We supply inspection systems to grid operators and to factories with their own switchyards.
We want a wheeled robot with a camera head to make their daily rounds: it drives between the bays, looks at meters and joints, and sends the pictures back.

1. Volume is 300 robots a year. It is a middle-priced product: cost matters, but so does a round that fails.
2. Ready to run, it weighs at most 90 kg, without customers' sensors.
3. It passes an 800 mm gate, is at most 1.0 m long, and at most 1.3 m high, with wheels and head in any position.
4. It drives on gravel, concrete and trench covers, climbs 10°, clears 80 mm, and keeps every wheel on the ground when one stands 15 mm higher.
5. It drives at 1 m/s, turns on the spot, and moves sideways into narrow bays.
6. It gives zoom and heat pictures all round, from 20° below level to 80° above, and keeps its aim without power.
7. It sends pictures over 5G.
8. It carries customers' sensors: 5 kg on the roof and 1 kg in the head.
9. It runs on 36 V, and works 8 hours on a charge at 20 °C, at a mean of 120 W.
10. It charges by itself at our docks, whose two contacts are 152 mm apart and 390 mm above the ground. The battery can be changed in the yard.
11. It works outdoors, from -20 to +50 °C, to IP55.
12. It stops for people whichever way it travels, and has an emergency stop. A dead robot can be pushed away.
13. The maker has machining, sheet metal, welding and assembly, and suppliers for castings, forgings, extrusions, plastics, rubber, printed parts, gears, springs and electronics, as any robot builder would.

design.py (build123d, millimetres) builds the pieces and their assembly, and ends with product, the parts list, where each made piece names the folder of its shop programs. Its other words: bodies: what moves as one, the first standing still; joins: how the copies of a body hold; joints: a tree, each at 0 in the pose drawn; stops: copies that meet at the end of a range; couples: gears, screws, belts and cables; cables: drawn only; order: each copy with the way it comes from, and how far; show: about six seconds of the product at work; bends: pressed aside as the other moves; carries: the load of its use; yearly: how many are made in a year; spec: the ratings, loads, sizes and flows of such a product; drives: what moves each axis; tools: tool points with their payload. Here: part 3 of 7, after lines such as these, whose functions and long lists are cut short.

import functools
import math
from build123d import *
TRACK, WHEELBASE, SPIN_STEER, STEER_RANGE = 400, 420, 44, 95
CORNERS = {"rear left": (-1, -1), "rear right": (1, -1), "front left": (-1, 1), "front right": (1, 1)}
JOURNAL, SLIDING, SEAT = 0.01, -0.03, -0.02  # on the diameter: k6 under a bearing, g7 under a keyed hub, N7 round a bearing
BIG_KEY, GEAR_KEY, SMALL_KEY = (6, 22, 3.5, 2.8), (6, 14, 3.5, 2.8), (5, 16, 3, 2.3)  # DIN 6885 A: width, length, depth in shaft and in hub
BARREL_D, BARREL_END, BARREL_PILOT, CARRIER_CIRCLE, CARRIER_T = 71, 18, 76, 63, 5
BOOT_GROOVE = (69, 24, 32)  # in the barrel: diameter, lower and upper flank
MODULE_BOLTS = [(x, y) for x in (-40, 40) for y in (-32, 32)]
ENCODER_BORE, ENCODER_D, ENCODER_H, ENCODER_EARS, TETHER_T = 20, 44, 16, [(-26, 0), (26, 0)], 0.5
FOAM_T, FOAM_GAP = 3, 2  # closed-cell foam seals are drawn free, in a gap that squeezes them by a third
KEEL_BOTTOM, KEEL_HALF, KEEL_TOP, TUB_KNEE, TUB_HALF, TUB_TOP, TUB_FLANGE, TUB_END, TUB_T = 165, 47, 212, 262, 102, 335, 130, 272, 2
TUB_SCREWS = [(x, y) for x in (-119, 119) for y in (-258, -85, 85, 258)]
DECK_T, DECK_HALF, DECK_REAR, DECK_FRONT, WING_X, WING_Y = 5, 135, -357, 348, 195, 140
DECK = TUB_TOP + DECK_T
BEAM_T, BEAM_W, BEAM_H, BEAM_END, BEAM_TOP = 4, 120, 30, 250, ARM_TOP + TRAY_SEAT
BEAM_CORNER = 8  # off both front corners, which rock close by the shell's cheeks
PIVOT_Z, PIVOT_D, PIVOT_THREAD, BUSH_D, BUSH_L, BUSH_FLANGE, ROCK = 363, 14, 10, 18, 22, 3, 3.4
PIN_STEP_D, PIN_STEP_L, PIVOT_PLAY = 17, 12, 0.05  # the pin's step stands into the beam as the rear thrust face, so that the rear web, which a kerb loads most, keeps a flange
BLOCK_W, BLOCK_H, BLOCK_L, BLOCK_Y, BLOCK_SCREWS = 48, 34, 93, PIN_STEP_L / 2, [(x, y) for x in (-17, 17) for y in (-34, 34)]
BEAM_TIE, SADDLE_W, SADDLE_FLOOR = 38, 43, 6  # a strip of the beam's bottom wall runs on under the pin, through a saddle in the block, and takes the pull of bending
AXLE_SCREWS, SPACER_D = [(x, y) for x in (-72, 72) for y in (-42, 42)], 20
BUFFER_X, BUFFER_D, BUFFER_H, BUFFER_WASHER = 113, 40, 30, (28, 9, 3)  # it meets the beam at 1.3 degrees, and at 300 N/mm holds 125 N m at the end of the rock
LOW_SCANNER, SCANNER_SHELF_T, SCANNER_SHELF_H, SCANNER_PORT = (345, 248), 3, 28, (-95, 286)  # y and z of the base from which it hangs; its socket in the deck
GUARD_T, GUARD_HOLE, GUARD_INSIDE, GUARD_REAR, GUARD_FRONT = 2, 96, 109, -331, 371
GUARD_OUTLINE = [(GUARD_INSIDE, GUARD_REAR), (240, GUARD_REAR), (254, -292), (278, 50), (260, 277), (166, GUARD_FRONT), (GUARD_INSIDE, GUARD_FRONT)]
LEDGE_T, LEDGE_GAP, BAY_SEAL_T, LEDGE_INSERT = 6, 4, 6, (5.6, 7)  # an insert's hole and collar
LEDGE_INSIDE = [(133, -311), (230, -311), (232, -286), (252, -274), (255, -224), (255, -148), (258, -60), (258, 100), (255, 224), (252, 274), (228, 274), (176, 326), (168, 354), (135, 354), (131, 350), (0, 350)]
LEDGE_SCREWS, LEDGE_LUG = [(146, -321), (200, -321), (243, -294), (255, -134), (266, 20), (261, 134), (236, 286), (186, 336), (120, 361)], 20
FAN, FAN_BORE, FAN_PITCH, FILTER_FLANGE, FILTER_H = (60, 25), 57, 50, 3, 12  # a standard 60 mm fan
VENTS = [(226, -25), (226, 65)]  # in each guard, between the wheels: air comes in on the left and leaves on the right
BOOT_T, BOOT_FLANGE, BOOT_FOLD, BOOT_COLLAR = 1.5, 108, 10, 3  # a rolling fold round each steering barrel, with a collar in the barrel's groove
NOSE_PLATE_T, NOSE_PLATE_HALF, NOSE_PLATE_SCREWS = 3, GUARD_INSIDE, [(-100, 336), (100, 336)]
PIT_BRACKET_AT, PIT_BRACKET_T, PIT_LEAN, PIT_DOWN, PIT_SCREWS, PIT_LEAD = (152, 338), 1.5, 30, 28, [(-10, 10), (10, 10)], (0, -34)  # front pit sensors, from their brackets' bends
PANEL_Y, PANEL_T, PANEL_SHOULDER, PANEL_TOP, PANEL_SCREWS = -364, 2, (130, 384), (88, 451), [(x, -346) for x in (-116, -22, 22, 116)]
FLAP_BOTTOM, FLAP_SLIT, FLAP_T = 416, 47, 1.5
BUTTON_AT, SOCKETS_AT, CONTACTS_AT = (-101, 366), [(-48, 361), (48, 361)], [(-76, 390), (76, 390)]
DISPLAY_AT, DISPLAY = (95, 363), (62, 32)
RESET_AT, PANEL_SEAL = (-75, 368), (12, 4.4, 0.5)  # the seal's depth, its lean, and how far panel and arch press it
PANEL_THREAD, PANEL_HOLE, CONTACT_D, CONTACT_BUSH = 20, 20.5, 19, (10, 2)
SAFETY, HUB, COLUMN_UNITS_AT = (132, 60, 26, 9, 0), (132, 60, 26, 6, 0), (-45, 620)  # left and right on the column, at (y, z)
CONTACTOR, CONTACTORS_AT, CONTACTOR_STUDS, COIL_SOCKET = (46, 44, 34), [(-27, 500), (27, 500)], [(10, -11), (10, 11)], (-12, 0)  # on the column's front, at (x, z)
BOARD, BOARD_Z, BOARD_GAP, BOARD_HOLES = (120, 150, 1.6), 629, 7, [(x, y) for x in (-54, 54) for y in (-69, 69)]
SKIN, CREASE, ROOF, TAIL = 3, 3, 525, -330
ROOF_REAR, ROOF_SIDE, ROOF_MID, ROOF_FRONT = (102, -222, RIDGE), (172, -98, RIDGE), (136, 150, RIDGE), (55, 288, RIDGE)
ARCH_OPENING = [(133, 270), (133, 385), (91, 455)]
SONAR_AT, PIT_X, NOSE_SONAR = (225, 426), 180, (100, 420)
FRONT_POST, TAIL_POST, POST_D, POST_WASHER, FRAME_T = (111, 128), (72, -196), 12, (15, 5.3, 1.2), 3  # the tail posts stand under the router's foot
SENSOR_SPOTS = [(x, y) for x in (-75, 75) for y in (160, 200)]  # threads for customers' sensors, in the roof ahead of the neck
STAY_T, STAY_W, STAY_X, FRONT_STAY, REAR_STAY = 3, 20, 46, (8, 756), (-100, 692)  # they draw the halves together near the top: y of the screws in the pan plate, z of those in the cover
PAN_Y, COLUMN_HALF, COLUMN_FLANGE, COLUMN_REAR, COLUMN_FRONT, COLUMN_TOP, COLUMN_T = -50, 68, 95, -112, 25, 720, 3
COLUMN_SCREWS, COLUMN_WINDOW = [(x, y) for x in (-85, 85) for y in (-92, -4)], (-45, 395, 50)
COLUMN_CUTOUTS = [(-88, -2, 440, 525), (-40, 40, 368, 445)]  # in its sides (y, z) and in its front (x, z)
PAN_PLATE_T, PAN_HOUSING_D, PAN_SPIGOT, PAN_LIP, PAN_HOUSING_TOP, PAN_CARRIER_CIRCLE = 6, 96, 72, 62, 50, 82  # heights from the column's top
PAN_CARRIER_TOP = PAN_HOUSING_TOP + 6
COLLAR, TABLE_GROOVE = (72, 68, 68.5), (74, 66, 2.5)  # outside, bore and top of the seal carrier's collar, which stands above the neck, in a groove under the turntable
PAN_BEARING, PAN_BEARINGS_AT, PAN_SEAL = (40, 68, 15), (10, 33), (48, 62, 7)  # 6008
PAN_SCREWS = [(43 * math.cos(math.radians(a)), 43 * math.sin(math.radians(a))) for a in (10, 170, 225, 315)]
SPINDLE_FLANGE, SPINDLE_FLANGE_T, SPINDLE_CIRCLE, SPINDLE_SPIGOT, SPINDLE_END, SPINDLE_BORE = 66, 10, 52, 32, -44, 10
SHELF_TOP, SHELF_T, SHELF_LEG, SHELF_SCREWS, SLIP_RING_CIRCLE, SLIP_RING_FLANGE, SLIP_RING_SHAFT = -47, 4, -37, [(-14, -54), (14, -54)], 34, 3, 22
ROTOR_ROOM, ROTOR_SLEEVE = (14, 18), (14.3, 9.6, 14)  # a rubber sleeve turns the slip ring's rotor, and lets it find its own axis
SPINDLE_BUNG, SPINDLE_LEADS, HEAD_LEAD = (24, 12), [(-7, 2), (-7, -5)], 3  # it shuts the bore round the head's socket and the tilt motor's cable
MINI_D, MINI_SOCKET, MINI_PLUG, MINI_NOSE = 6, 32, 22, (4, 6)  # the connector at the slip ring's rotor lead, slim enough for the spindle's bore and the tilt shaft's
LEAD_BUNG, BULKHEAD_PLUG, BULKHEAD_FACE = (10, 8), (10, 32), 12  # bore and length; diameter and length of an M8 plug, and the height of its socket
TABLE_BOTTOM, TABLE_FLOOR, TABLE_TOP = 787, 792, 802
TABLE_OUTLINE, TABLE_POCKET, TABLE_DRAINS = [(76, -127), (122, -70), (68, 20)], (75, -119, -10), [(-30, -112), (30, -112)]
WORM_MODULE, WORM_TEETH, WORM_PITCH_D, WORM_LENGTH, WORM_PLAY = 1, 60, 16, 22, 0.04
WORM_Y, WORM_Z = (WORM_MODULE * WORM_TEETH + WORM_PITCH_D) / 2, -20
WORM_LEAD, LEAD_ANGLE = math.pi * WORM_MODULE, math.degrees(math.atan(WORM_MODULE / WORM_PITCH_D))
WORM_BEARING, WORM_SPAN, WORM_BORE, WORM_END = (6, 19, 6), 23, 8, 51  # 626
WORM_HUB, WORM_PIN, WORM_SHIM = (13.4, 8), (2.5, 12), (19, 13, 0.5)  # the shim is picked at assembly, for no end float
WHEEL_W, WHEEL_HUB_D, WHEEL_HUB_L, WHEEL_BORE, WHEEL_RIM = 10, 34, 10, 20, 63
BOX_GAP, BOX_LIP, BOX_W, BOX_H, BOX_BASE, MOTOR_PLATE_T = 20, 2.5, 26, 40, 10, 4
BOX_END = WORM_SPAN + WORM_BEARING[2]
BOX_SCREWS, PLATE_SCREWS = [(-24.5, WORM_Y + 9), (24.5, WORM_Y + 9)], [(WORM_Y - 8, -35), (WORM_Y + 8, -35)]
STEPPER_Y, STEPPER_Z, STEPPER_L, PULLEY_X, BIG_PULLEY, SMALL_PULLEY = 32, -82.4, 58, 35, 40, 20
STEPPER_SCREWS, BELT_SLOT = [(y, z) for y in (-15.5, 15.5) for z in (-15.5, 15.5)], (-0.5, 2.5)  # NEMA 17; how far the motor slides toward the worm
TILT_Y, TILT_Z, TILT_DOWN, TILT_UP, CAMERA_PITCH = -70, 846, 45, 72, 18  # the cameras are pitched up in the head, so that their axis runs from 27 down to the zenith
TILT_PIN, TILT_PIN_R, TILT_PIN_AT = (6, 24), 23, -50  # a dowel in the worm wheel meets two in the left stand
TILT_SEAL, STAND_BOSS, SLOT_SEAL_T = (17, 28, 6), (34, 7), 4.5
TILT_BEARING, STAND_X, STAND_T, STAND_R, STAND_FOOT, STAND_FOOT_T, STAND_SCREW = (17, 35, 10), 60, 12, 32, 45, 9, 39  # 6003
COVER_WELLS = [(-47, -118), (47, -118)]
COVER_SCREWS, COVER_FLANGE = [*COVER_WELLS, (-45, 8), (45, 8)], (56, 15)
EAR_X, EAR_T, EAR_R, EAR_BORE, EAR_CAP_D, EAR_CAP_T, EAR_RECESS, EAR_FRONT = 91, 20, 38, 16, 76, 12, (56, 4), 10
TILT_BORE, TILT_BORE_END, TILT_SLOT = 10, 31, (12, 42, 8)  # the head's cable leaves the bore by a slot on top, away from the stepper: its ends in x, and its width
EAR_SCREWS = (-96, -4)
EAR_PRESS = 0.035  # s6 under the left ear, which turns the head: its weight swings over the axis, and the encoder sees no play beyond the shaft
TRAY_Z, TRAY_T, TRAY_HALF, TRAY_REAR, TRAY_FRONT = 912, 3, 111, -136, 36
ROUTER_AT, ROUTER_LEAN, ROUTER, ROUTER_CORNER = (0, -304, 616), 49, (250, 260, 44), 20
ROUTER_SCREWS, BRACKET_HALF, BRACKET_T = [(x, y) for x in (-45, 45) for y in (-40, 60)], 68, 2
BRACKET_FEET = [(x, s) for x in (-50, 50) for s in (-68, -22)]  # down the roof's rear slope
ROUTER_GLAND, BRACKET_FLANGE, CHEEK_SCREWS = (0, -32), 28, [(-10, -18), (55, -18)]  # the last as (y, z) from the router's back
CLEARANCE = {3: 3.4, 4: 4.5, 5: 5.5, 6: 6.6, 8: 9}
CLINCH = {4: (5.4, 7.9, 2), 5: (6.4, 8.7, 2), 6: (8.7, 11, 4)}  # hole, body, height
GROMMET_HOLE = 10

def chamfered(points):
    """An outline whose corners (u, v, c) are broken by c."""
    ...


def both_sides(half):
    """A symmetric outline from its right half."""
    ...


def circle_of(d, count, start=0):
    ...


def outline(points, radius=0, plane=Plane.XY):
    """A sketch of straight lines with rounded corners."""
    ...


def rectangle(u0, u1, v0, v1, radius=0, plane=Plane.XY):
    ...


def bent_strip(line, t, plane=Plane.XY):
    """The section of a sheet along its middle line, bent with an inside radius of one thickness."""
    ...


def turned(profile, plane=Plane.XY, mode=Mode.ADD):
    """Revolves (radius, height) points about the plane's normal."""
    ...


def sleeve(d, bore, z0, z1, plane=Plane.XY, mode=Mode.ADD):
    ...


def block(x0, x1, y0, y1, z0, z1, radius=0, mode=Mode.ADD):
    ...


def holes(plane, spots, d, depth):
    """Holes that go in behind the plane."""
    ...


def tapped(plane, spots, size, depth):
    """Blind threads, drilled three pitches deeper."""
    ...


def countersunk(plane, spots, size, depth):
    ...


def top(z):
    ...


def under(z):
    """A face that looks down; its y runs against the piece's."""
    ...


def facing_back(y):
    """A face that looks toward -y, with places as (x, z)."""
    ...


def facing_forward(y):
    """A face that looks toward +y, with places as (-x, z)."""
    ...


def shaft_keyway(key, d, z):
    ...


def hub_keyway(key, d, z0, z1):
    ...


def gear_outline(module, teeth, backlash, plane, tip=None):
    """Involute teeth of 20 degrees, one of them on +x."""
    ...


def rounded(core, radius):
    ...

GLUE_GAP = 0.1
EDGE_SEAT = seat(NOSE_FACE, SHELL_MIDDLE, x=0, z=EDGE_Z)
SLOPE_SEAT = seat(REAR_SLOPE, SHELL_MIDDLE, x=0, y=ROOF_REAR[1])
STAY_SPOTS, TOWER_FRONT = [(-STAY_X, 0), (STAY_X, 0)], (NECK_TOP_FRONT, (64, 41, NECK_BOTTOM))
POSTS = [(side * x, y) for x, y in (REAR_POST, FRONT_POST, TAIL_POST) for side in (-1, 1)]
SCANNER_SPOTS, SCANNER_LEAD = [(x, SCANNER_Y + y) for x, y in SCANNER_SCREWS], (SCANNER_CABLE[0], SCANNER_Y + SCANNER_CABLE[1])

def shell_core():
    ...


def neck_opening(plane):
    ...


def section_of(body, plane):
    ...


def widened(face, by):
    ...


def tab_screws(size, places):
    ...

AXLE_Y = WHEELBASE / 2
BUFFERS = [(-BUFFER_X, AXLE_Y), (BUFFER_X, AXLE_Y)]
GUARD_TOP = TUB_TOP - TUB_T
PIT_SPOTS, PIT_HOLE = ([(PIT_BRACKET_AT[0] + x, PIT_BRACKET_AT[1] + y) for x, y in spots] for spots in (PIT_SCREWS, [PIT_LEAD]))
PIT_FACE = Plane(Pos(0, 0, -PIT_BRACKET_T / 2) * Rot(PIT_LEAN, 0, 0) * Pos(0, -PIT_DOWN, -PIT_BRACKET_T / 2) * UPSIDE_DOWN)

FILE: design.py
FAN_SCREWS = [(sx * FAN_PITCH / 2, sy * FAN_PITCH / 2) for sx, sy in CORNERS.values()]
VENT_SCREWS = [(x + dx, y + dy) for x, y in VENTS for dx, dy in FAN_SCREWS]


def make_splash_guard():  # the left one is the same piece, turned over
    with BuildPart() as guard:
        extrude(outline(GUARD_OUTLINE, 5), GUARD_T)
        holes(top(GUARD_T), [(TRACK / 2, side * AXLE_Y) for side in (-1, 1)], GUARD_HOLE, GUARD_T)
        holes(top(GUARD_T), [(x, y) for x, y in TUB_SCREWS if x > 0], CLEARANCE[5], GUARD_T)
        holes(top(GUARD_T), PIT_SPOTS, CLINCH[4][0], GUARD_T)
        holes(top(GUARD_T), PIT_HOLE, GROMMET_HOLE, GUARD_T)
        holes(top(GUARD_T), VENTS, FAN_BORE, GUARD_T)
        holes(top(GUARD_T), VENT_SCREWS, CLEARANCE[4], GUARD_T)
        holes(top(GUARD_T), LEDGE_SCREWS, CLEARANCE[5], GUARD_T)  # wide, as the shell grows in the sun
    return guard.part


def make_pit_bracket():  # its origin is under the guard, at its bend
    t = PIT_BRACKET_T
    tip = PIT_FACE.from_local_coords((0, 11, -t / 2))
    with BuildPart() as bracket:
        extrude(bent_strip([(tip.Y, tip.Z), (0, -t / 2), (PIT_SCREWS[0][1] + 7, -t / 2)], t, Plane.YZ), 17, both=True)
        holes(top(0), PIT_SCREWS, CLEARANCE[4], t)
        holes(PIT_FACE, [(0, 0)], 8.2, t)
    return bracket.part


def make_barrel_boot():  # its flange is bonded under the guard, its collar is clamped in the barrel's groove, and its fold rolls as the axle rocks
    grip, collar, hole, t = BOOT_GROOVE[0] / 2, BOOT_GROOVE[2] - BOOT_GROOVE[1], GUARD_HOLE / 2, BOOT_T
    neck, draft = grip + BOOT_COLLAR, 0.3
    middle, fold = (neck + hole) / 2, (hole - neck) / 2 + t - draft
    with BuildPart() as boot:
        with BuildSketch(Plane.XZ):
            with BuildLine():
                low = fold - BOOT_FOLD
                Polyline((middle - fold, low), (neck - t, 0), (grip, 0), (grip - 0.1, collar), (neck - 0.1, collar), (neck, 0), (middle - fold + t, low))
                ThreePointArc((middle - fold + t, low), (middle, t - BOOT_FOLD), (middle + fold - t, low))
                Polyline((middle + fold - t, low), (hole, 0), (BOOT_FLANGE / 2, 0), (BOOT_FLANGE / 2, -t), (hole + t, -t), (middle + fold, low))
                ThreePointArc((middle + fold, low), (middle, -BOOT_FOLD), (middle - fold, low))
            make_face()
        revolve(axis=Axis.Z)
    return boot.part


LEDGE_Z, PANEL_FOOT = GUARD_TOP + LEDGE_GAP, PANEL_SCREWS[0][1] + 9  # the ledge's underside; the end of the panel's flange
(LEDGE_HEEL, SEAL_LAP), NOSE_SEAL_Y = LEDGE_INSIDE[0], (LEDGE_INSIDE[-1][1], GUARD_FRONT - 4)  # at SEAL_LAP the bumper's seal takes over from the guard's
BUMPER_LEAD = (PIT_X, -344)


def bay_opening():
    """What the ledge leaves open: it passes the beams and the fans as the shell comes down."""
    with BuildSketch() as opening:
        add(outline([(0, -400), (LEDGE_HEEL, -400), *LEDGE_INSIDE]))
        with Locations(*LEDGE_SCREWS[3:6]):
            RegularPolygon(LEDGE_LUG / 2, 8, major_radius=False, rotation=22.5, mode=Mode.SUBTRACT)
    return opening.sketch


def make_shell_ledge():  # a bead of adhesive seals its edge all along, and the left one is the same piece, turned over
    inside = rounded(shell_core(), CREASE - GLUE_GAP)
    walls = [section_of(inside, top(z)).moved(Pos(0, 0, -z)) for z in (LEDGE_Z, LEDGE_Z + LEDGE_T)]
    with BuildPart() as ledge:
        with BuildSketch():
            add(rectangle(GLUE_GAP / 2, 300, -400, 400))
            for wall in walls:
                add(wall, mode=Mode.INTERSECT)
            add(bay_opening(), mode=Mode.SUBTRACT)
        extrude(amount=LEDGE_T)
        holes(top(LEDGE_T), LEDGE_SCREWS, LEDGE_INSERT[0], LEDGE_T)
        holes(top(LEDGE_T), [BUMPER_LEAD], LEAD_BUNG[0], LEDGE_T)
    return ledge.part


def make_guard_seal():  # it is stuck along the guard's edge, under the ledge
    with BuildPart() as seal:
        with BuildSketch():
            add(outline(GUARD_OUTLINE))
            add(rectangle(0, 300, SEAL_LAP, 400), mode=Mode.INTERSECT)
            add(bay_opening(), mode=Mode.SUBTRACT)
        extrude(amount=BAY_SEAL_T)
        holes(top(BAY_SEAL_T), LEDGE_SCREWS[2:], LEDGE_INSERT[1], BAY_SEAL_T)
    return seal.part


def deck_seal(y0, y1):
    """A strip between guard and deck, beyond the end of the tub's flange."""
    with BuildPart() as seal:
        block(GUARD_INSIDE, TUB_FLANGE, y0, y1, 0, FOAM_T)
    return seal.part


def make_tail_seal():
    return deck_seal(PANEL_FOOT, -TUB_END)


def make_front_seal():
    return deck_seal(TUB_END, NOSE_SEAL_Y[0])


def make_bumper_seal():  # it is stuck under the ledge and lands on the guard's end; its leg presses on the deck's edge, up to the panel's seal
    inner, outer, end = PANEL_SHOULDER[0] - 1.5, GUARD_OUTLINE[1][0], PANEL_Y - 1 + PANEL_SEAL[0]
    with BuildPart() as seal:
        extrude(outline([(inner, end), (inner + 12, end), (inner + 12, GUARD_REAR), (outer, GUARD_REAR), (outer + 7, SEAL_LAP), (inner, SEAL_LAP)]), BAY_SEAL_T)
        holes(top(BAY_SEAL_T), LEDGE_SCREWS[:2], LEDGE_INSERT[1], BAY_SEAL_T)
    return seal.part


def make_nose_seal():  # it is stuck on the nose plate
    with BuildPart() as seal:
        block(-NOSE_PLATE_HALF, NOSE_PLATE_HALF, *NOSE_SEAL_Y, TUB_TOP, TUB_TOP + FOAM_T)
    return seal.part


def make_nose_plate():  # it backs the shell behind the contact edge
    t, face = NOSE_PLATE_T, EDGE_SEAT.offset(-SKIN - 0.5 - NOSE_PLATE_T / 2)
    tip, up, level = face.origin - face.y_dir * 14, face.y_dir, TUB_TOP - t / 2
    corner = tip + up * (level - tip.Z) / up.Z
    with BuildPart() as plate:
        extrude(bent_strip([(SCANNER_PORT[1] + 12, level), (corner.Y, level), (tip.Y, tip.Z)], t, Plane.YZ), NOSE_PLATE_HALF, both=True)
        holes(top(TUB_TOP), NOSE_PLATE_SCREWS, CLEARANCE[5], t)
    return plate.part


BEAM_BOTTOM, BARRELS = BEAM_TOP - BEAM_H, [(side * TRACK / 2, 0) for side in (-1, 1)]
BEAM_NUTS, BEAM_WINDOW = [(cx + x, y) for cx, _ in BARRELS for x, y in MODULE_BOLTS], (BLOCK_W / 2 + 8, BEAM_W / 2 - BEAM_T - 0.3)
BEAM_WAYS = [(BEAM_NUTS, 14), (AXLE_SCREWS, SPACER_D + 1), ([(x, 0) for x, _ in BUFFERS], BUFFER_D + 8)]  # through its underside
BEAM_POSTS = [(x, y + AXLE_Y) for x, y in POSTS[4:]]  # the tail posts pass through the rear beam


def beam_windows():
    """One for each lug of the pivot block."""
    half, reach = BEAM_WINDOW
    ends = [(PIN_STEP_L - 1 - reach, BLOCK_Y - BEAM_TIE / 2), (BLOCK_Y + BEAM_TIE / 2, reach)]
    return [rectangle(-half, half, rear, front, 6.5, top(BEAM_BOTTOM)) for rear, front in ends]


def make_axle_beam():  # a closed tube, as a kerb twists it. Its origin is on the floor under its middle
    with BuildPart() as beam:
        for wall, mode in ((0, Mode.ADD), (BEAM_T, Mode.SUBTRACT)):
            extrude(rectangle(wall - BEAM_W / 2, BEAM_W / 2 - wall, BEAM_BOTTOM + wall, BEAM_TOP - wall, plane=Plane.YZ), BEAM_END, both=True, mode=mode)
        plan = [(BEAM_END, -BEAM_W / 2), (BEAM_END, BEAM_W / 2 - BEAM_CORNER), (BEAM_END - BEAM_CORNER, BEAM_W / 2)]
        extrude(outline(both_sides(plan), plane=top(BEAM_BOTTOM)), BEAM_H, mode=Mode.INTERSECT)
        holes(top(BEAM_TOP), BARRELS, BARREL_PILOT + 0.2, BEAM_H)
        holes(top(BEAM_TOP), BEAM_POSTS, POST_D + 2, BEAM_H)
        holes(top(BEAM_TOP), BEAM_NUTS, CLINCH[6][0], BEAM_T)
        holes(top(BEAM_TOP), AXLE_SCREWS, CLEARANCE[6], BEAM_T)
        for window in beam_windows():
            extrude(window, BEAM_T, mode=Mode.SUBTRACT)
        for spots, d in BEAM_WAYS:
            holes(top(BEAM_BOTTOM + BEAM_T), spots, d, BEAM_T)
        holes(facing_back(-BEAM_W / 2), [(0, PIVOT_Z)], PIN_STEP_D, BEAM_T)
        holes(facing_forward(BEAM_W / 2), [(0, PIVOT_Z)], PIVOT_THREAD + 0.1, BEAM_T)
    return beam.part


def make_axle_spacer():
    with BuildPart() as spacer:
        turned([(CLEARANCE[6] / 2, 0), (SPACER_D / 2, 0, 0.5), (SPACER_D / 2, BEAM_TOP - BEAM_T - DECK, 0.5), (CLEARANCE[6] / 2, BEAM_TOP - BEAM_T - DECK)])
    return spacer.part


def make_pivot_block():  # its origin is on the deck
    with BuildPart() as body:
        block(-BLOCK_W / 2, BLOCK_W / 2, -BLOCK_L / 2, BLOCK_L / 2, 0, BLOCK_H)
        block(-BLOCK_W / 2, BLOCK_W / 2, -SADDLE_W / 2, SADDLE_W / 2, SADDLE_FLOOR, BLOCK_H, mode=Mode.SUBTRACT)
        holes(facing_back(-BLOCK_L / 2), [(0, PIVOT_Z - DECK)], BUSH_D, BLOCK_L)
        tapped(under(0), BLOCK_SCREWS, 6, 14)
    return body.part


def make_pivot_bush():
    r, bore = BUSH_D / 2 + 0.02, PIVOT_D / 2
    with BuildPart() as bush:
        turned([(bore, -BUSH_L), (r, -BUSH_L, 0.5), (r, 0), (11, 0), (11, BUSH_FLANGE, 0.3), (bore, BUSH_FLANGE, 0.4)])
    return bush.part


PIN_SHOULDER, PIN_END, PIN_HEAD = BEAM_W - BEAM_T, BEAM_W + 17, (22, 6, 17)


def make_pivot_pin():  # Z runs forward from under its head
    r, thread, (head, height, flats) = (PIVOT_D - PIVOT_PLAY) / 2, PIVOT_THREAD / 2, PIN_HEAD
    step, thrust = (PIN_STEP_D - PIVOT_PLAY) / 2, BEAM_T + PIN_STEP_L
    with BuildPart() as pin:
        turned([(0, -height), (head / 2, -height, 0.5), (head / 2, -0.3), (step, -0.3), (step, thrust, 0.3), (r, thrust), (r, PIN_SHOULDER, 0.5), (thread, PIN_SHOULDER), (thread, PIN_END, 1), (0, PIN_END)])
        for side in (-1, 1):
            block(side * flats / 2, side * head, -head, head, -height, -2, mode=Mode.SUBTRACT)
    return pin.part


BUFFER_STUD = BUFFER_WASHER[2] + DECK_T - 0.5


def make_buffer():
    with BuildPart() as buffer:
        turned([(0, -BUFFER_STUD), (4, -BUFFER_STUD, 0.6), (4, 0), (BUFFER_D / 2, 0), (BUFFER_D / 2, BUFFER_H), (0, BUFFER_H)])
    return buffer.part


DISPLAY_CUTOUT = (DISPLAY[0] - 6, DISPLAY[1] - 6)


def make_rear_panel():
    y, z, half = PANEL_Y + PANEL_T / 2, TUB_TOP - PANEL_T / 2, PANEL_SHOULDER[0]
    with BuildPart() as panel:
        extrude(bent_strip([(PANEL_FOOT, z), (y, z), (y, PANEL_TOP[1])], PANEL_T, Plane.YZ), half, both=True)
        extrude(outline(both_sides([(half, z - PANEL_T), PANEL_SHOULDER, PANEL_TOP]), plane=Plane.XZ), -PANEL_Y, mode=Mode.INTERSECT)
        holes(top(TUB_TOP), PANEL_SCREWS, CLEARANCE[4], PANEL_T)
        holes(facing_back(PANEL_Y), [BUTTON_AT, *SOCKETS_AT], PANEL_HOLE, PANEL_T)
        holes(facing_back(PANEL_Y), [RESET_AT], 12.2, PANEL_T)
        holes(facing_back(PANEL_Y), CONTACTS_AT, CONTACT_BUSH[0] + 0.2, PANEL_T)
        with Locations(facing_back(PANEL_Y)), Locations(DISPLAY_AT):
            Box(DISPLAY_CUTOUT[0] + 0.4, DISPLAY_CUTOUT[1] + 0.4, 2 * PANEL_T, mode=Mode.SUBTRACT)
    return panel.part

def make_panel_seal():
    """A sponge rubber profile on the panel's edge, which the shell's arch presses; it leans, as the arch does."""
    depth, lean, squeeze = PANEL_SEAL
    foot = TUB_TOP - PANEL_T
    with BuildPart() as seal:
        extrude(widened(outline(both_sides(ARCH_OPENING), 6.5, Plane.XZ).face(), squeeze), 400)
        extrude(widened(outline(both_sides([(PANEL_SHOULDER[0], foot - 9), PANEL_SHOULDER, PANEL_TOP]), plane=Plane.XZ).face(), -squeeze), 400, mode=Mode.SUBTRACT)
        rear = lambda z: PANEL_Y - 1 - (z - foot) * math.tan(math.radians(lean))
        extrude(outline([(rear(foot), foot), (rear(foot) + depth, foot), (rear(460) + depth, 460), (rear(460), 460)], plane=Plane.YZ), 150, both=True, mode=Mode.INTERSECT)
    return seal.part


def make_panel_flap():
    slope = (PANEL_SHOULDER[0] - PANEL_TOP[0]) / (PANEL_TOP[1] - PANEL_SHOULDER[1])
    edge = [(PANEL_TOP[0] - 5 + slope * (PANEL_TOP[1] - z), z) for z in (FLAP_BOTTOM, PANEL_TOP[1] - 3)]
    with BuildPart() as flap:
        extrude(outline(both_sides(edge), 1.5, Plane.XZ), FLAP_T)
        block(FLAP_SLIT - 1, FLAP_SLIT + 1, -FLAP_T, 0, FLAP_BOTTOM, FLAP_BOTTOM + 18, mode=Mode.SUBTRACT)
    return flap.part


CONTACT_H, CONTACT_STUD = 8, 20


def make_charging_contact():
    with BuildPart() as contact:
        turned([(0, -CONTACT_STUD), (3, -CONTACT_STUD, 0.7), (3, 0), (CONTACT_D / 2, 0), (CONTACT_D / 2, CONTACT_H, 1.5), (0, CONTACT_H)])
    return contact.part


def make_contact_bush():
    """One each side of the panel; their spigots all but meet in its hole."""
    d, t = CONTACT_BUSH
    with BuildPart() as bush:
        turned([(3.1, 0.1 - PANEL_T / 2), (d / 2, 0.1 - PANEL_T / 2), (d / 2, 0), (CONTACT_D / 2, 0), (CONTACT_D / 2, t), (3.1, t)])
    return bush.part


POST_L = ROOF - FRAME_T - DECK


def make_post():
    with BuildPart() as post:
        turned([(0, 0), (POST_D / 2, 0, 0.5), (POST_D / 2, POST_L, 0.5), (0, POST_L)])
        tapped(top(POST_L), [(0, 0)], 5, 14)
        tapped(under(0), [(0, 0)], 5, 14)
    return post.part


FRAME_SLOPE = SLOPE_SEAT.offset(-SKIN)


def make_top_frame():
    up = Vector(0, 0, 1).get_angle(FRAME_SLOPE.z_dir)
    knee = (ROOF_REAR[1] + (FRAME_T / 2 - CREASE) * math.tan(math.radians(up / 2)), ROOF - FRAME_T / 2)
    tail = (knee[0] - 80 * math.cos(math.radians(up)), knee[1] - 80 * math.sin(math.radians(up)))
    with BuildPart() as frame:
        extrude(bent_strip([tail, knee, (284, knee[1])], FRAME_T, Plane.YZ), 125, both=True)
        extrude(outline(both_sides([(91, -320), (91, -205), (122, -140), (122, 140), (48, 284)]), 8, top(ROOF - 40)), 40, mode=Mode.INTERSECT)
        extrude(neck_opening(top(ROOF)), -FRAME_T, mode=Mode.SUBTRACT)
        extrude(outline(both_sides([(72, 142), (44, 204)]), 8, top(ROOF)), -FRAME_T, mode=Mode.SUBTRACT)
        holes(top(ROOF), POSTS, CLEARANCE[5], FRAME_T)
        holes(top(ROOF), [*SCANNER_SPOTS, *SENSOR_SPOTS], CLINCH[5][0], FRAME_T)
        holes(top(ROOF), [SCANNER_LEAD], 14, FRAME_T)
        holes(FRAME_SLOPE, BRACKET_FEET, CLINCH[5][0], FRAME_T)
        holes(FRAME_SLOPE, [ROUTER_GLAND], 26, FRAME_T)
    return frame.part


ROUTER_FRAME = Plane(Pos(ROUTER_AT) * Rot(ROUTER_LEAN, 0, 0))
ROUTER_BACK, FOOT_SEAT = ROUTER_FRAME.offset(-ROUTER[2]), SLOPE_SEAT.offset(FOAM_GAP)
BRACKET_WEB, FOOT_BASE, FOOT_HALF = (ROUTER_SCREWS[0][1] - 14, ROUTER_SCREWS[1][1] + 14), (BRACKET_FEET[0][1] - 12, BRACKET_FEET[1][1] + 12), BRACKET_HALF + BRACKET_T
CHEEK_SEATS = [Plane(ROUTER_BACK.from_local_coords((side * FOOT_HALF, y, z)), z_dir=(side, 0, 0)) for side in (-1, 1) for y, z in CHEEK_SCREWS]


def section_across(plane, y):
    """A section across a sloping face, so far up it."""
    return Plane(plane.from_local_coords((0, y, 0)), plane.x_dir, -plane.y_dir)


def make_router_bracket():
    t, half = BRACKET_T, BRACKET_HALF - BRACKET_T / 2
    with BuildPart() as bracket:
        extrude(bent_strip(both_sides([(half, -BRACKET_FLANGE), (half, -t / 2)]), t, section_across(ROUTER_BACK, BRACKET_WEB[1])), BRACKET_WEB[1] - BRACKET_WEB[0], dir=-ROUTER_BACK.y_dir)
        holes(ROUTER_BACK, ROUTER_SCREWS, CLEARANCE[5], t)
        for place in CHEEK_SEATS:
            holes(place, [(0, 0)], CLINCH[5][0], 2 * t)
    return bracket.part


def make_router_foot():
    t, half = BRACKET_T, FOOT_HALF - BRACKET_T / 2
    edge = lambda plane, ys, z: [tuple(plane.from_local_coords((0, y, z)))[1:] for y in ys]
    with BuildPart() as foot:
        extrude(bent_strip(both_sides([(half, 2 * t + 1), (half, t / 2)]), t, section_across(FOOT_SEAT, FOOT_BASE[1])), FOOT_BASE[1] - FOOT_BASE[0], dir=-FOOT_SEAT.y_dir)
        for side in (-1, 1):
            extrude(outline(edge(ROUTER_BACK, BRACKET_WEB, -2 * t - 1) + edge(FOOT_SEAT, FOOT_BASE[::-1], 2 * t + 1), plane=Plane.YZ.offset(side * half)), t / 2, both=True)
        holes(FOOT_SEAT.offset(t), BRACKET_FEET, CLEARANCE[5], t)
        holes(FOOT_SEAT.offset(t), [ROUTER_GLAND], 22, t)
        for place in CHEEK_SEATS:
            holes(place, [(0, 0)], CLEARANCE[5], t)
    return foot.part


BOARD_SEAT = facing_forward(COLUMN_FRONT).shift_origin((0, COLUMN_FRONT, BOARD_Z))
UNIT_SEATS = [Plane((side * COLUMN_HALF, *COLUMN_UNITS_AT), (0, 0, -side), (side, 0, 0)) for side in (-1, 1)]
CONTACTOR_SEATS = [Plane((x, COLUMN_FRONT, z), (0, 0, 1), (0, 1, 0)) for x, z in CONTACTORS_AT]
COLUMN_TABS = [place.shift_origin(place.from_local_coords((x, y, 0))) for place, size in zip([*UNIT_SEATS, *CONTACTOR_SEATS], (SAFETY, HUB, CONTACTOR, CONTACTOR)) for x, y in tab_screws(size, [(0, 0, 0)])]


def make_power_board():
    with BuildPart() as board:
        block(-BOARD[0] / 2, BOARD[0] / 2, -BOARD[1] / 2, BOARD[1] / 2, 0, BOARD[2])
        holes(top(BOARD[2]), BOARD_HOLES, 3.2, BOARD[2])
    return board.part

# ======== Column and pan unit but for the turntable. The pan's pieces have their origin on its axis, at the column's top.
def make_column():
    t, half = COLUMN_T, COLUMN_HALF - COLUMN_T / 2
    low, high, flange_front = DECK + 2 * t + 4, COLUMN_TOP - 2 * t - 4, COLUMN_FRONT - 16
    with BuildPart() as column:
        extrude(bent_strip(both_sides([(half, COLUMN_REAR), (half, COLUMN_FRONT - t / 2)]), t, top(low)), high - low, dir=(0, 0, 1))
        for side in (-1, 1):
            line = [(COLUMN_FLANGE, DECK + t / 2), (half, DECK + t / 2), (half, COLUMN_TOP - t / 2), (COLUMN_FLANGE, COLUMN_TOP - t / 2)]
            extrude(bent_strip([(side * x, z) for x, z in line], t, facing_back(flange_front)), flange_front - COLUMN_REAR, dir=(0, -1, 0))
        holes(top(DECK + t), COLUMN_SCREWS, CLEARANCE[5], t)
        holes(top(COLUMN_TOP), COLUMN_SCREWS, CLINCH[5][0], t)
        holes(Plane.YZ.offset(COLUMN_HALF), [COLUMN_WINDOW[:2]], COLUMN_WINDOW[2], 2 * COLUMN_HALF)
        holes(BOARD_SEAT, BOARD_HOLES, 4.2, t)
        extrude(rectangle(*COLUMN_CUTOUTS[0], 20, Plane.YZ), COLUMN_HALF, both=True, mode=Mode.SUBTRACT)
        extrude(rectangle(*COLUMN_CUTOUTS[1], 20, facing_back(COLUMN_FRONT)), t, mode=Mode.SUBTRACT)
        for place in COLUMN_TABS:
            holes(place, [(0, 0)], CLINCH[4][0], t)
    return column.part


PAN_PLATE_SCREWS = [(x, y - PAN_Y) for x, y in COLUMN_SCREWS]
STAY_SCREWS = [(x, y) for y in (FRONT_STAY[0], REAR_STAY[0]) for x, _ in STAY_SPOTS]
STAY_THREADS = [(x, y - PAN_Y) for x, y in STAY_SCREWS]
PAN_CARRIER_SCREWS, SPINDLE_SCREWS, SLIP_RING_SCREWS = circle_of(PAN_CARRIER_CIRCLE, 3, 90), circle_of(SPINDLE_CIRCLE, 4, 45), circle_of(SLIP_RING_CIRCLE, 2, 45)
SPINDLE_TOP, PAN_UPPER_TOP = TABLE_BOTTOM - COLUMN_TOP, PAN_BEARINGS_AT[1] + PAN_BEARING[2]
WHEEL_TOP, WHEEL_BOTTOM = WORM_Z + WHEEL_W / 2 + WHEEL_HUB_L, WORM_Z - WHEEL_W / 2
WHEEL_KEY_Z = (WHEEL_TOP + WHEEL_BOTTOM) / 2


def make_pan_plate():
    rear, front = COLUMN_REAR - PAN_Y, COLUMN_FRONT - PAN_Y
    with BuildPart() as plate:
        block(-COLUMN_FLANGE, COLUMN_FLANGE, rear, front, 0, PAN_PLATE_T, 8)
        holes(top(PAN_PLATE_T), [(0, 0)], PAN_SPIGOT, PAN_PLATE_T)
        holes(top(PAN_PLATE_T), [*PAN_SCREWS, *PAN_PLATE_SCREWS], CLEARANCE[5], PAN_PLATE_T)
        holes(top(PAN_PLATE_T), SHELF_SCREWS, 4, PAN_PLATE_T)
        holes(top(PAN_PLATE_T), STAY_THREADS, 5, PAN_PLATE_T)
        countersunk(top(PAN_PLATE_T), BOX_SCREWS, 4, PAN_PLATE_T)  # their cones set the worm's centre distance
    return plate.part


def make_pan_housing():
    r, spigot, bore = PAN_HOUSING_D / 2, (PAN_SPIGOT + 2 * SLIDING) / 2, (PAN_BEARING[1] + SEAT) / 2
    with BuildPart() as housing:
        turned([(PAN_LIP / 2, 0), (spigot, 0, 0.5), (spigot, PAN_PLATE_T), (r, PAN_PLATE_T), (r, PAN_HOUSING_TOP, 0.5), (bore, PAN_HOUSING_TOP, 0.5), (bore, PAN_BEARINGS_AT[0]), (PAN_LIP / 2, PAN_BEARINGS_AT[0])])
        tapped(under(PAN_PLATE_T), [(x, -y) for x, y in PAN_SCREWS], 5, 12)
        tapped(top(PAN_HOUSING_TOP), PAN_CARRIER_SCREWS, 3, 8)
    return housing.part


def make_pan_spacer():
    r, low = PAN_BEARING[1] / 2 - 0.05, PAN_BEARINGS_AT[0] + PAN_BEARING[2]
    with BuildPart() as spacer:
        turned([(PAN_LIP / 2, low), (r, low, 0.4), (r, PAN_BEARINGS_AT[1], 0.4), (PAN_LIP / 2, PAN_BEARINGS_AT[1])])
    return spacer.part


def make_pan_inner_spacer():
    """As long as the outer one, so that the locknut draws up a solid stack."""
    bore, low = PAN_BEARING[0] / 2 + 0.1, PAN_BEARINGS_AT[0] + PAN_BEARING[2]
    with BuildPart() as spacer:
        turned([(bore, low, 0.4), (PAN_SEAL[0] / 2, low), (PAN_SEAL[0] / 2, PAN_BEARINGS_AT[1]), (bore, PAN_BEARINGS_AT[1], 0.4)])
    return spacer.part


def make_pan_seal_carrier():
    bore, spigot = PAN_SEAL[1] / 2, (PAN_BEARING[1] + 2 * SLIDING) / 2
    with BuildPart() as carrier:
        turned([(bore, PAN_UPPER_TOP), (spigot, PAN_UPPER_TOP, 0.4), (spigot, PAN_HOUSING_TOP), (PAN_HOUSING_D / 2, PAN_HOUSING_TOP), (PAN_HOUSING_D / 2, PAN_CARRIER_TOP, 1),
                (COLLAR[0] / 2, PAN_CARRIER_TOP), (COLLAR[0] / 2, COLLAR[2], 0.5), (COLLAR[1] / 2, COLLAR[2]), (COLLAR[1] / 2, PAN_CARRIER_TOP), (bore, PAN_CARRIER_TOP, 0.5)])
        countersunk(top(PAN_CARRIER_TOP), PAN_CARRIER_SCREWS, 3, PAN_CARRIER_TOP - PAN_HOUSING_TOP)
    return carrier.part


SPINDLE_THREAD, SPIGOT_TOP = (PAN_BEARING[0], 1.5), TABLE_FLOOR - COLUMN_TOP + 0.5


def make_pan_spindle():
    bore, seat, journal, land, spigot = SPINDLE_BORE / 2, (WHEEL_BORE + SLIDING) / 2, (PAN_BEARING[0] + JOURNAL) / 2, PAN_SEAL[0] / 2, (SPINDLE_SPIGOT + SLIDING) / 2
    thread, relief, nut, flange = SPINDLE_THREAD[0] / 2, SPINDLE_THREAD[0] / 2 - 1.2, PAN_BEARINGS_AT[0], SPINDLE_TOP - SPINDLE_FLANGE_T
    with BuildPart() as spindle:
        turned([(bore, SPINDLE_END + ROTOR_ROOM[1]), (ROTOR_ROOM[0] / 2, SPINDLE_END + ROTOR_ROOM[1]), (ROTOR_ROOM[0] / 2, SPINDLE_END, 0.5), (seat, SPINDLE_END, 0.5), (seat, WHEEL_TOP), (thread, WHEEL_TOP, 1), (thread, nut - 1), (relief, nut - 1), (relief, nut + 2), (journal, nut + 2), (journal, PAN_UPPER_TOP), (land, PAN_UPPER_TOP, 0.5),
                (land, flange), (SPINDLE_FLANGE / 2, flange), (SPINDLE_FLANGE / 2, SPINDLE_TOP, 0.5), (spigot, SPINDLE_TOP), (spigot, SPIGOT_TOP, 0.5), (SPINDLE_BUNG[0] / 2, SPIGOT_TOP, 1), (SPINDLE_BUNG[0] / 2, nut), (bore, nut - 4.2)])
        holes(top(SPINDLE_TOP), SPINDLE_SCREWS, 5, SPINDLE_FLANGE_T)
        shaft_keyway(GEAR_KEY, WHEEL_BORE, WHEEL_KEY_Z)
    return spindle.part


def make_spindle_bung():
    """Slit to its holes; the bore squeezes it by a tenth."""
    d, length = SPINDLE_BUNG
    with BuildPart() as bung:
        turned([(0, -length), (d / 2 + 1.1, -length, 1.5), (d / 2 + 1.1, 0), (0, 0)])
        for spot, d in zip(SPINDLE_LEADS, (MINI_D - 0.2, HEAD_LEAD)):
            holes(top(0), [spot], d, length)
    return bung.part


def make_encoder_shelf():
    t = SHELF_T
    with BuildPart() as shelf:
        extrude(bent_strip([(SHELF_SCREWS[0][1] - 8, -t / 2), (SHELF_LEG, -t / 2), (SHELF_LEG, SHELF_TOP - t / 2), (23, SHELF_TOP - t / 2)], t, Plane.YZ), 23, both=True)
        block(-33, 33, -12, 12, SHELF_TOP - t, SHELF_TOP, 4)
        holes(top(0), SHELF_SCREWS, CLEARANCE[4], t)
        holes(top(SHELF_TOP), [(0, 0)], 12, t)
        holes(top(SHELF_TOP), [*ENCODER_EARS, *SLIP_RING_SCREWS], 3, t)
    return shelf.part


def make_slip_ring():
    with BuildPart() as ring:
        turned([(0, -28), (10, -28, 1), (10, -SLIP_RING_FLANGE), (21, -SLIP_RING_FLANGE), (21, 0), (5, 0), (5, -20), (0, -20)])
        holes(top(0), SLIP_RING_SCREWS, CLEARANCE[3], SLIP_RING_FLANGE)
    return ring.part


def make_slip_ring_rotor():
    r = SPINDLE_BORE / 2 - 0.05
    with BuildPart() as rotor:
        turned([(0, -19.9), (r, -19.9), (r, SLIP_RING_SHAFT, 0.5), (0, SLIP_RING_SHAFT)])
    return rotor.part


STAND_SCREWS = [(x * (STAND_X + STAND_T / 2), TILT_Y + y * STAND_SCREW) for x in (-1, 1) for y in (-1, 1)]


def table_pocket():
    """It leaves a land round each of the cover's rear screws."""
    half, rear, front = TABLE_POCKET
    with BuildSketch(top(TABLE_FLOOR)) as pocket:
        add(rectangle(-half, half, rear, front))
        with Locations(*COVER_WELLS):
            Circle(5, mode=Mode.SUBTRACT)
        fillet(pocket.vertices(), 6.5)
    return pocket.sketch


def make_turntable():
    with BuildPart() as table:
        extrude(outline(both_sides(TABLE_OUTLINE), 4, top(TABLE_BOTTOM)), TABLE_TOP - TABLE_BOTTOM)
        extrude(table_pocket(), TABLE_TOP - TABLE_FLOOR, mode=Mode.SUBTRACT)
        holes(top(TABLE_FLOOR), [(0, PAN_Y)], SPINDLE_SPIGOT, TABLE_FLOOR - TABLE_BOTTOM)
        sleeve(*TABLE_GROOVE[:2], 0, TABLE_GROOVE[2], Plane((0, PAN_Y, TABLE_BOTTOM)), Mode.SUBTRACT)
        countersunk(top(TABLE_FLOOR), [(x, y + PAN_Y) for x, y in SPINDLE_SCREWS], 5, TABLE_FLOOR - TABLE_BOTTOM)
        holes(top(TABLE_FLOOR), STAND_SCREWS, 5, TABLE_FLOOR - TABLE_BOTTOM)
        holes(top(TABLE_FLOOR), TABLE_DRAINS, CLEARANCE[5], TABLE_FLOOR - TABLE_BOTTOM)
        tapped(top(TABLE_TOP), COVER_SCREWS, 4, 9)
    return table.part


# ======== Worm drive. Worm and wheel are a catalogue pair: a hardened and ground worm, and a throated bronze wheel that bears 16 N m at 600 rpm of the worm.
WORM_TIP, WORM_ROOT = WORM_PITCH_D / 2 + WORM_MODULE, WORM_PITCH_D / 2 - 1.25 * WORM_MODULE
FLANK = math.tan(math.radians(20))
WORM_GAP = WORM_LEAD / 2 + WORM_PLAY - 2 * FLANK * (WORM_PITCH_D / 2 - WORM_ROOT)  # at the root
WORM_JOURNAL = WORM_BEARING[0] + 0.008  # m5
WORM_PIN_SEAT = Plane((WORM_HUB[0] / 2, 0, (WORM_LENGTH + WORM_HUB[1]) / 2), z_dir=(1, 0, 0))


def make_worm_shaft():
    journal, seat = WORM_JOURNAL / 2, (WORM_BORE - JOURNAL) / 2
    with BuildPart() as shaft:
        turned([(0, -BOX_END), (journal, -BOX_END, 0.3), (journal, -WORM_SPAN), (seat, -WORM_SPAN), (seat, WORM_SPAN), (journal, WORM_SPAN), (journal, WORM_END, 0.3), (0, WORM_END)])
        holes(WORM_PIN_SEAT, [(0, 0)], WORM_PIN[0], WORM_HUB[0])
    return shaft.part


def make_worm():
    """One start, right-handed; a gap lies on +x at its middle."""
    half, wide = WORM_LENGTH / 2, WORM_GAP / 2 + FLANK * (WORM_TIP + 0.1 - WORM_ROOT)
    gap = outline([(WORM_ROOT, -WORM_GAP / 2), (WORM_TIP + 0.1, -wide), (WORM_TIP + 0.1, wide), (WORM_ROOT, WORM_GAP / 2)], plane=Plane.XZ)
    turn = Solid.sweep(gap.face(), Wire([Edge.make_helix(WORM_LEAD, WORM_LEAD, WORM_ROOT)]), is_frenet=True)
    with BuildPart() as worm:
        turned([(WORM_BORE / 2, -half, 0.3), (WORM_TIP, -half, 2), (WORM_TIP, half, 2), (WORM_HUB[0] / 2, half), (WORM_HUB[0] / 2, half + WORM_HUB[1], 0.3), (WORM_BORE / 2, half + WORM_HUB[1], 0.3)])
        holes(WORM_PIN_SEAT, [(0, 0)], WORM_PIN[0], WORM_HUB[0])
        for k in range(-4, 4):
            add(turn.moved(Pos(0, 0, k * WORM_LEAD)), mode=Mode.SUBTRACT)
    return worm.part


WHEEL_SCREW = Plane((0, -WHEEL_HUB_D / 2, WHEEL_TOP - WHEEL_HUB_L / 2), z_dir=(0, -1, 0))


TILT_PIN_GAP = 2 * math.degrees(math.asin(TILT_PIN[0] / 2 / TILT_PIN_R))  # between two dowels that touch
WHEEL_PIN, *STAND_PINS = (circle_of(2 * TILT_PIN_R, 1, TILT_PIN_AT + turn)[0] for turn in (0, TILT_DOWN + TILT_PIN_GAP, -TILT_UP - TILT_PIN_GAP))


def make_worm_wheel():  # bored, keyed and drilled to order; its hobbed flanks wrap the worm, but are drawn straight
    twist = math.degrees(WHEEL_W * math.tan(math.radians(LEAD_ANGLE)) / (WORM_MODULE * WORM_TEETH / 2))
    faces = [gear_outline(WORM_MODULE, WORM_TEETH, WORM_PLAY, top(WORM_Z + side * WHEEL_W / 2).rotated((0, 0, side * twist / 2)), WHEEL_RIM / 2) for side in (-1, 1)]
    with BuildPart() as wheel:
        loft(faces, ruled=True)
        with Locations((0, 0, WORM_Z)):
            Torus(WORM_Y, WORM_PITCH_D / 2 - WORM_MODULE, mode=Mode.SUBTRACT)  # the throat
        turned([(0, WORM_Z), (WHEEL_HUB_D / 2, WORM_Z), (WHEEL_HUB_D / 2, WHEEL_TOP, 0.5), (0, WHEEL_TOP)])
        turned([(0, WHEEL_BOTTOM), (WHEEL_BORE / 2, WHEEL_BOTTOM), (WHEEL_BORE / 2, WHEEL_TOP - 0.5), (WHEEL_BORE / 2 + 0.5, WHEEL_TOP), (0, WHEEL_TOP)], mode=Mode.SUBTRACT)
        hub_keyway(GEAR_KEY, WHEEL_BORE, WHEEL_BOTTOM, WHEEL_TOP)
        holes(WHEEL_SCREW, [(0, 0)], 4, WHEEL_HUB_D / 2)
        holes(top(WHEEL_BOTTOM + WHEEL_W), [WHEEL_PIN], TILT_PIN[0], WHEEL_W)
    return wheel.part


MOTOR_SEAT = Plane.YZ.offset(BOX_END)


def make_worm_box():
    with BuildPart() as box:
        block(-BOX_END - BOX_LIP, BOX_END, WORM_Y - BOX_W / 2, WORM_Y + BOX_W / 2, -BOX_H, 0)
        block(-BOX_GAP, BOX_GAP, 0, 2 * WORM_Y, -BOX_H, -BOX_BASE, mode=Mode.SUBTRACT)
        holes(MOTOR_SEAT, [(WORM_Y, WORM_Z)], WORM_BEARING[1] + SEAT / 2, 2 * BOX_END + WORM_SHIM[2])
        holes(MOTOR_SEAT, [(WORM_Y, WORM_Z)], 14, 2 * BOX_END + BOX_LIP)
        tapped(top(0), BOX_SCREWS, 4, 9)
        holes(MOTOR_SEAT, PLATE_SCREWS, 4, BOX_END - BOX_GAP)
    return box.part


def make_motor_plate():
    y0, y1 = WORM_Y - BOX_W / 2, WORM_Y + BOX_W / 2
    face = MOTOR_SEAT.offset(MOTOR_PLATE_T)
    with BuildPart() as plate:
        extrude(outline([(y0 - 1, -6), (y1 + 2, -6), (STEPPER_Y + 21, STEPPER_Z - 22), (STEPPER_Y - 22, STEPPER_Z - 22), (STEPPER_Y - 22, STEPPER_Z + 22), (y0 - 1, -BOX_H - 4)], 3, MOTOR_SEAT), MOTOR_PLATE_T)
        holes(face, [(WORM_Y, WORM_Z)], 14, MOTOR_PLATE_T)
        holes(face, PLATE_SCREWS, CLEARANCE[4], MOTOR_PLATE_T)
        with BuildSketch(MOTOR_SEAT):  # slots, to tension the belt
            for (y, z), d in [((0, 0), 22.4), *[(spot, CLEARANCE[3]) for spot in STEPPER_SCREWS]]:
                with Locations((STEPPER_Y + y, STEPPER_Z + z + sum(BELT_SLOT) / 2)):
                    SlotCenterToCenter(BELT_SLOT[1] - BELT_SLOT[0], d, rotation=90)
        extrude(amount=MOTOR_PLATE_T, mode=Mode.SUBTRACT)
    return plate.part


def make_stepper():
    with BuildPart() as stepper:
        extrude(outline(chamfered([(x, y, 4) for x, y in ((-21, -21), (21, -21), (21, 21), (-21, 21))])), -STEPPER_L)
        sleeve(22, 0, 0, 2)
        holes(top(0), STEPPER_SCREWS, 3, 6)
        turned([(0, -42), (13.1, -42), (13.1, -8), (2.55, -8), (2.55, 2), (0, 2)], mode=Mode.SUBTRACT)
    return stepper.part


def make_stepper_rotor():
    with BuildPart() as rotor:
        turned([(0, -41.9), (13, -41.9), (13, -8.1), (2.5, -8.1), (2.5, 23, 0.3), (0, 23)])
    return rotor.part


PULLEY_HUB, BELT_W, BELT_T = 7, 6, 1.2


def pulley_r(teeth):
    return teeth / math.pi - 0.25  # GT2: 2 mm pitch


def make_pulley(teeth, bore):
    r, end = pulley_r(teeth), PULLEY_HUB + BELT_W + 1
    with BuildPart() as wheel:
        turned([(bore / 2, 0), (8, 0), (8, PULLEY_HUB - 1), (r + 1.9, PULLEY_HUB - 1), (r + 1.9, PULLEY_HUB), (r, PULLEY_HUB), (r, end), (r + 1.9, end), (r + 1.9, end + 1), (bore / 2, end + 1)])
        with PolarLocations(r - 0.2, teeth), Locations((0, 0, (PULLEY_HUB + end) / 2)):
            Cylinder(0.55, BELT_W + 1, mode=Mode.SUBTRACT)
        holes(Plane((8, 0, 3), z_dir=(1, 0, 0)), [(0, 0)], 3, 8)
    return wheel.part


def make_belt():
    def loop(extra):
        (ra, a), (rb, b) = (pulley_r(BIG_PULLEY) + extra, Vector(WORM_Y, WORM_Z)), (pulley_r(SMALL_PULLEY) + extra, Vector(STEPPER_Y, STEPPER_Z))
        way = (b - a).normalized()
        left, right = (way.rotate(Axis.Z, side * math.degrees(math.acos((ra - rb) / (b - a).length))) for side in (1, -1))
        with BuildSketch(Plane.YZ.offset(PULLEY_X + PULLEY_HUB + 0.5)) as sketch:
            with BuildLine():
                ThreePointArc(a + left * ra, a - way * ra, a + right * ra)
                Line(a + right * ra, b + right * rb)
                ThreePointArc(b + right * rb, b + way * rb, b + left * rb)
                Line(b + left * rb, a + left * ra)
            make_face()
        return sketch.sketch
    with BuildPart() as belt:
        extrude(loop(BELT_T), BELT_W, dir=(1, 0, 0))
        extrude(loop(0), BELT_W, dir=(1, 0, 0), mode=Mode.SUBTRACT)
    return belt.part


# ======== Tilt unit and head
STAND_BASE, BOSS_TOP = TILT_Z - TABLE_FLOOR, STAND_T + STAND_BOSS[1]


def make_tilt_stand():  # in the worm drive's frame, so that Y is down
    shoulder, bore, seal = STAND_BASE - STAND_FOOT_T, (TILT_BEARING[1] + SEAT) / 2, TILT_SEAL[1] / 2
    with BuildPart() as stand:
        with BuildSketch() as side:
            Circle(STAND_R)
            Polygon(*both_sides([(STAND_R, 0), (STAND_R, shoulder), (STAND_FOOT, shoulder), (STAND_FOOT, STAND_BASE)]), align=None)
            fillet(side.vertices().filter_by(lambda v: abs(v.Y - shoulder) < 0.01 and abs(v.X) < STAND_FOOT), 2.5)
        extrude(amount=STAND_T)
        sleeve(STAND_BOSS[0], 0, STAND_T, BOSS_TOP)
        turned([(0, 0), (bore + 0.5, 0), (bore, 0.5), (bore, TILT_BEARING[2]), (seal, TILT_BEARING[2]), (seal, BOSS_TOP - 0.5), (seal + 0.5, BOSS_TOP), (0, BOSS_TOP)], mode=Mode.SUBTRACT)
        holes(top(STAND_T), STAND_PINS, TILT_PIN[0], STAND_T)
        countersunk(top(STAND_T), BOX_SCREWS, 4, STAND_T)
        holes(top(STAND_T), ENCODER_EARS, 3, STAND_T)
        for side in (-1, 1):
            holes(Plane((side * STAND_SCREW, STAND_BASE, STAND_T / 2), z_dir=(0, 1, 0)), [(0, 0)], CLEARANCE[5], STAND_FOOT_T)
    return stand.part


EAR_KEY_AT, TILT_COLLAR, TILT_SHAFT_END = EAR_X + EAR_T / 2, STAND_X + WHEEL_BOTTOM, EAR_X + EAR_T - EAR_RECESS[1]


def tilt_slot():
    """Its floor is level with the bore's; it is long enough for the cable's plug to turn out of the bore."""
    x0, x1, width = TILT_SLOT
    with BuildSketch(Plane((0, TILT_BORE / 2 - 0.5, -(x0 + x1) / 2), (0, 0, 1), (0, -1, 0))) as slot:
        SlotOverall(x1 - x0, width)
    return slot.sketch


def make_tilt_shaft():  # Z runs to the left from the robot's middle
    left, right, journal, seat = (EAR_BORE + EAR_PRESS) / 2, (EAR_BORE + SLIDING) / 2, (TILT_BEARING[0] + JOURNAL) / 2, (WHEEL_BORE + SLIDING) / 2
    end = lambda s, ear, length: [(seat, s * STAND_X, 0.3), (journal, s * STAND_X), (journal, s * EAR_X, 0.2), (ear, s * EAR_X), (ear, s * length, 0.5)]
    with BuildPart() as shaft:
        turned([(0, -TILT_SHAFT_END), *end(-1, right, TILT_SHAFT_END)[::-1], (seat, TILT_COLLAR - 6), (12, TILT_COLLAR - 6), (12, TILT_COLLAR), (seat, TILT_COLLAR), *end(1, left, EAR_X + EAR_T), (0, EAR_X + EAR_T)])
        holes(under(-TILT_SHAFT_END), [(0, 0)], TILT_BORE, TILT_SHAFT_END - TILT_BORE_END)
        extrude(tilt_slot(), WHEEL_BORE, mode=Mode.SUBTRACT)
        shaft_keyway(GEAR_KEY, WHEEL_BORE, STAND_X + WHEEL_KEY_Z)
        shaft_keyway(SMALL_KEY, EAR_BORE, EAR_KEY_AT)
    return shaft.part


EAR_TOP, EAR_SPOTS = TRAY_Z - TILT_Z, [y - TILT_Y for y in EAR_SCREWS]
EAR_CABLE, EAR_GROOVE, GROMMET_ROOM = 11, (20, 8, 15), (14, 2)  # from the ear's inner face; start, width and depth


def ear_groove():
    """The head's cable is laid into it, under the cap and the hood."""
    with BuildSketch(top(EAR_T)) as groove:
        SlotCenterPoint((0, (EAR_GROOVE[0] + EAR_TOP) / 2 + 1), (0, EAR_GROOVE[0]), EAR_GROOVE[1])
    return groove.sketch
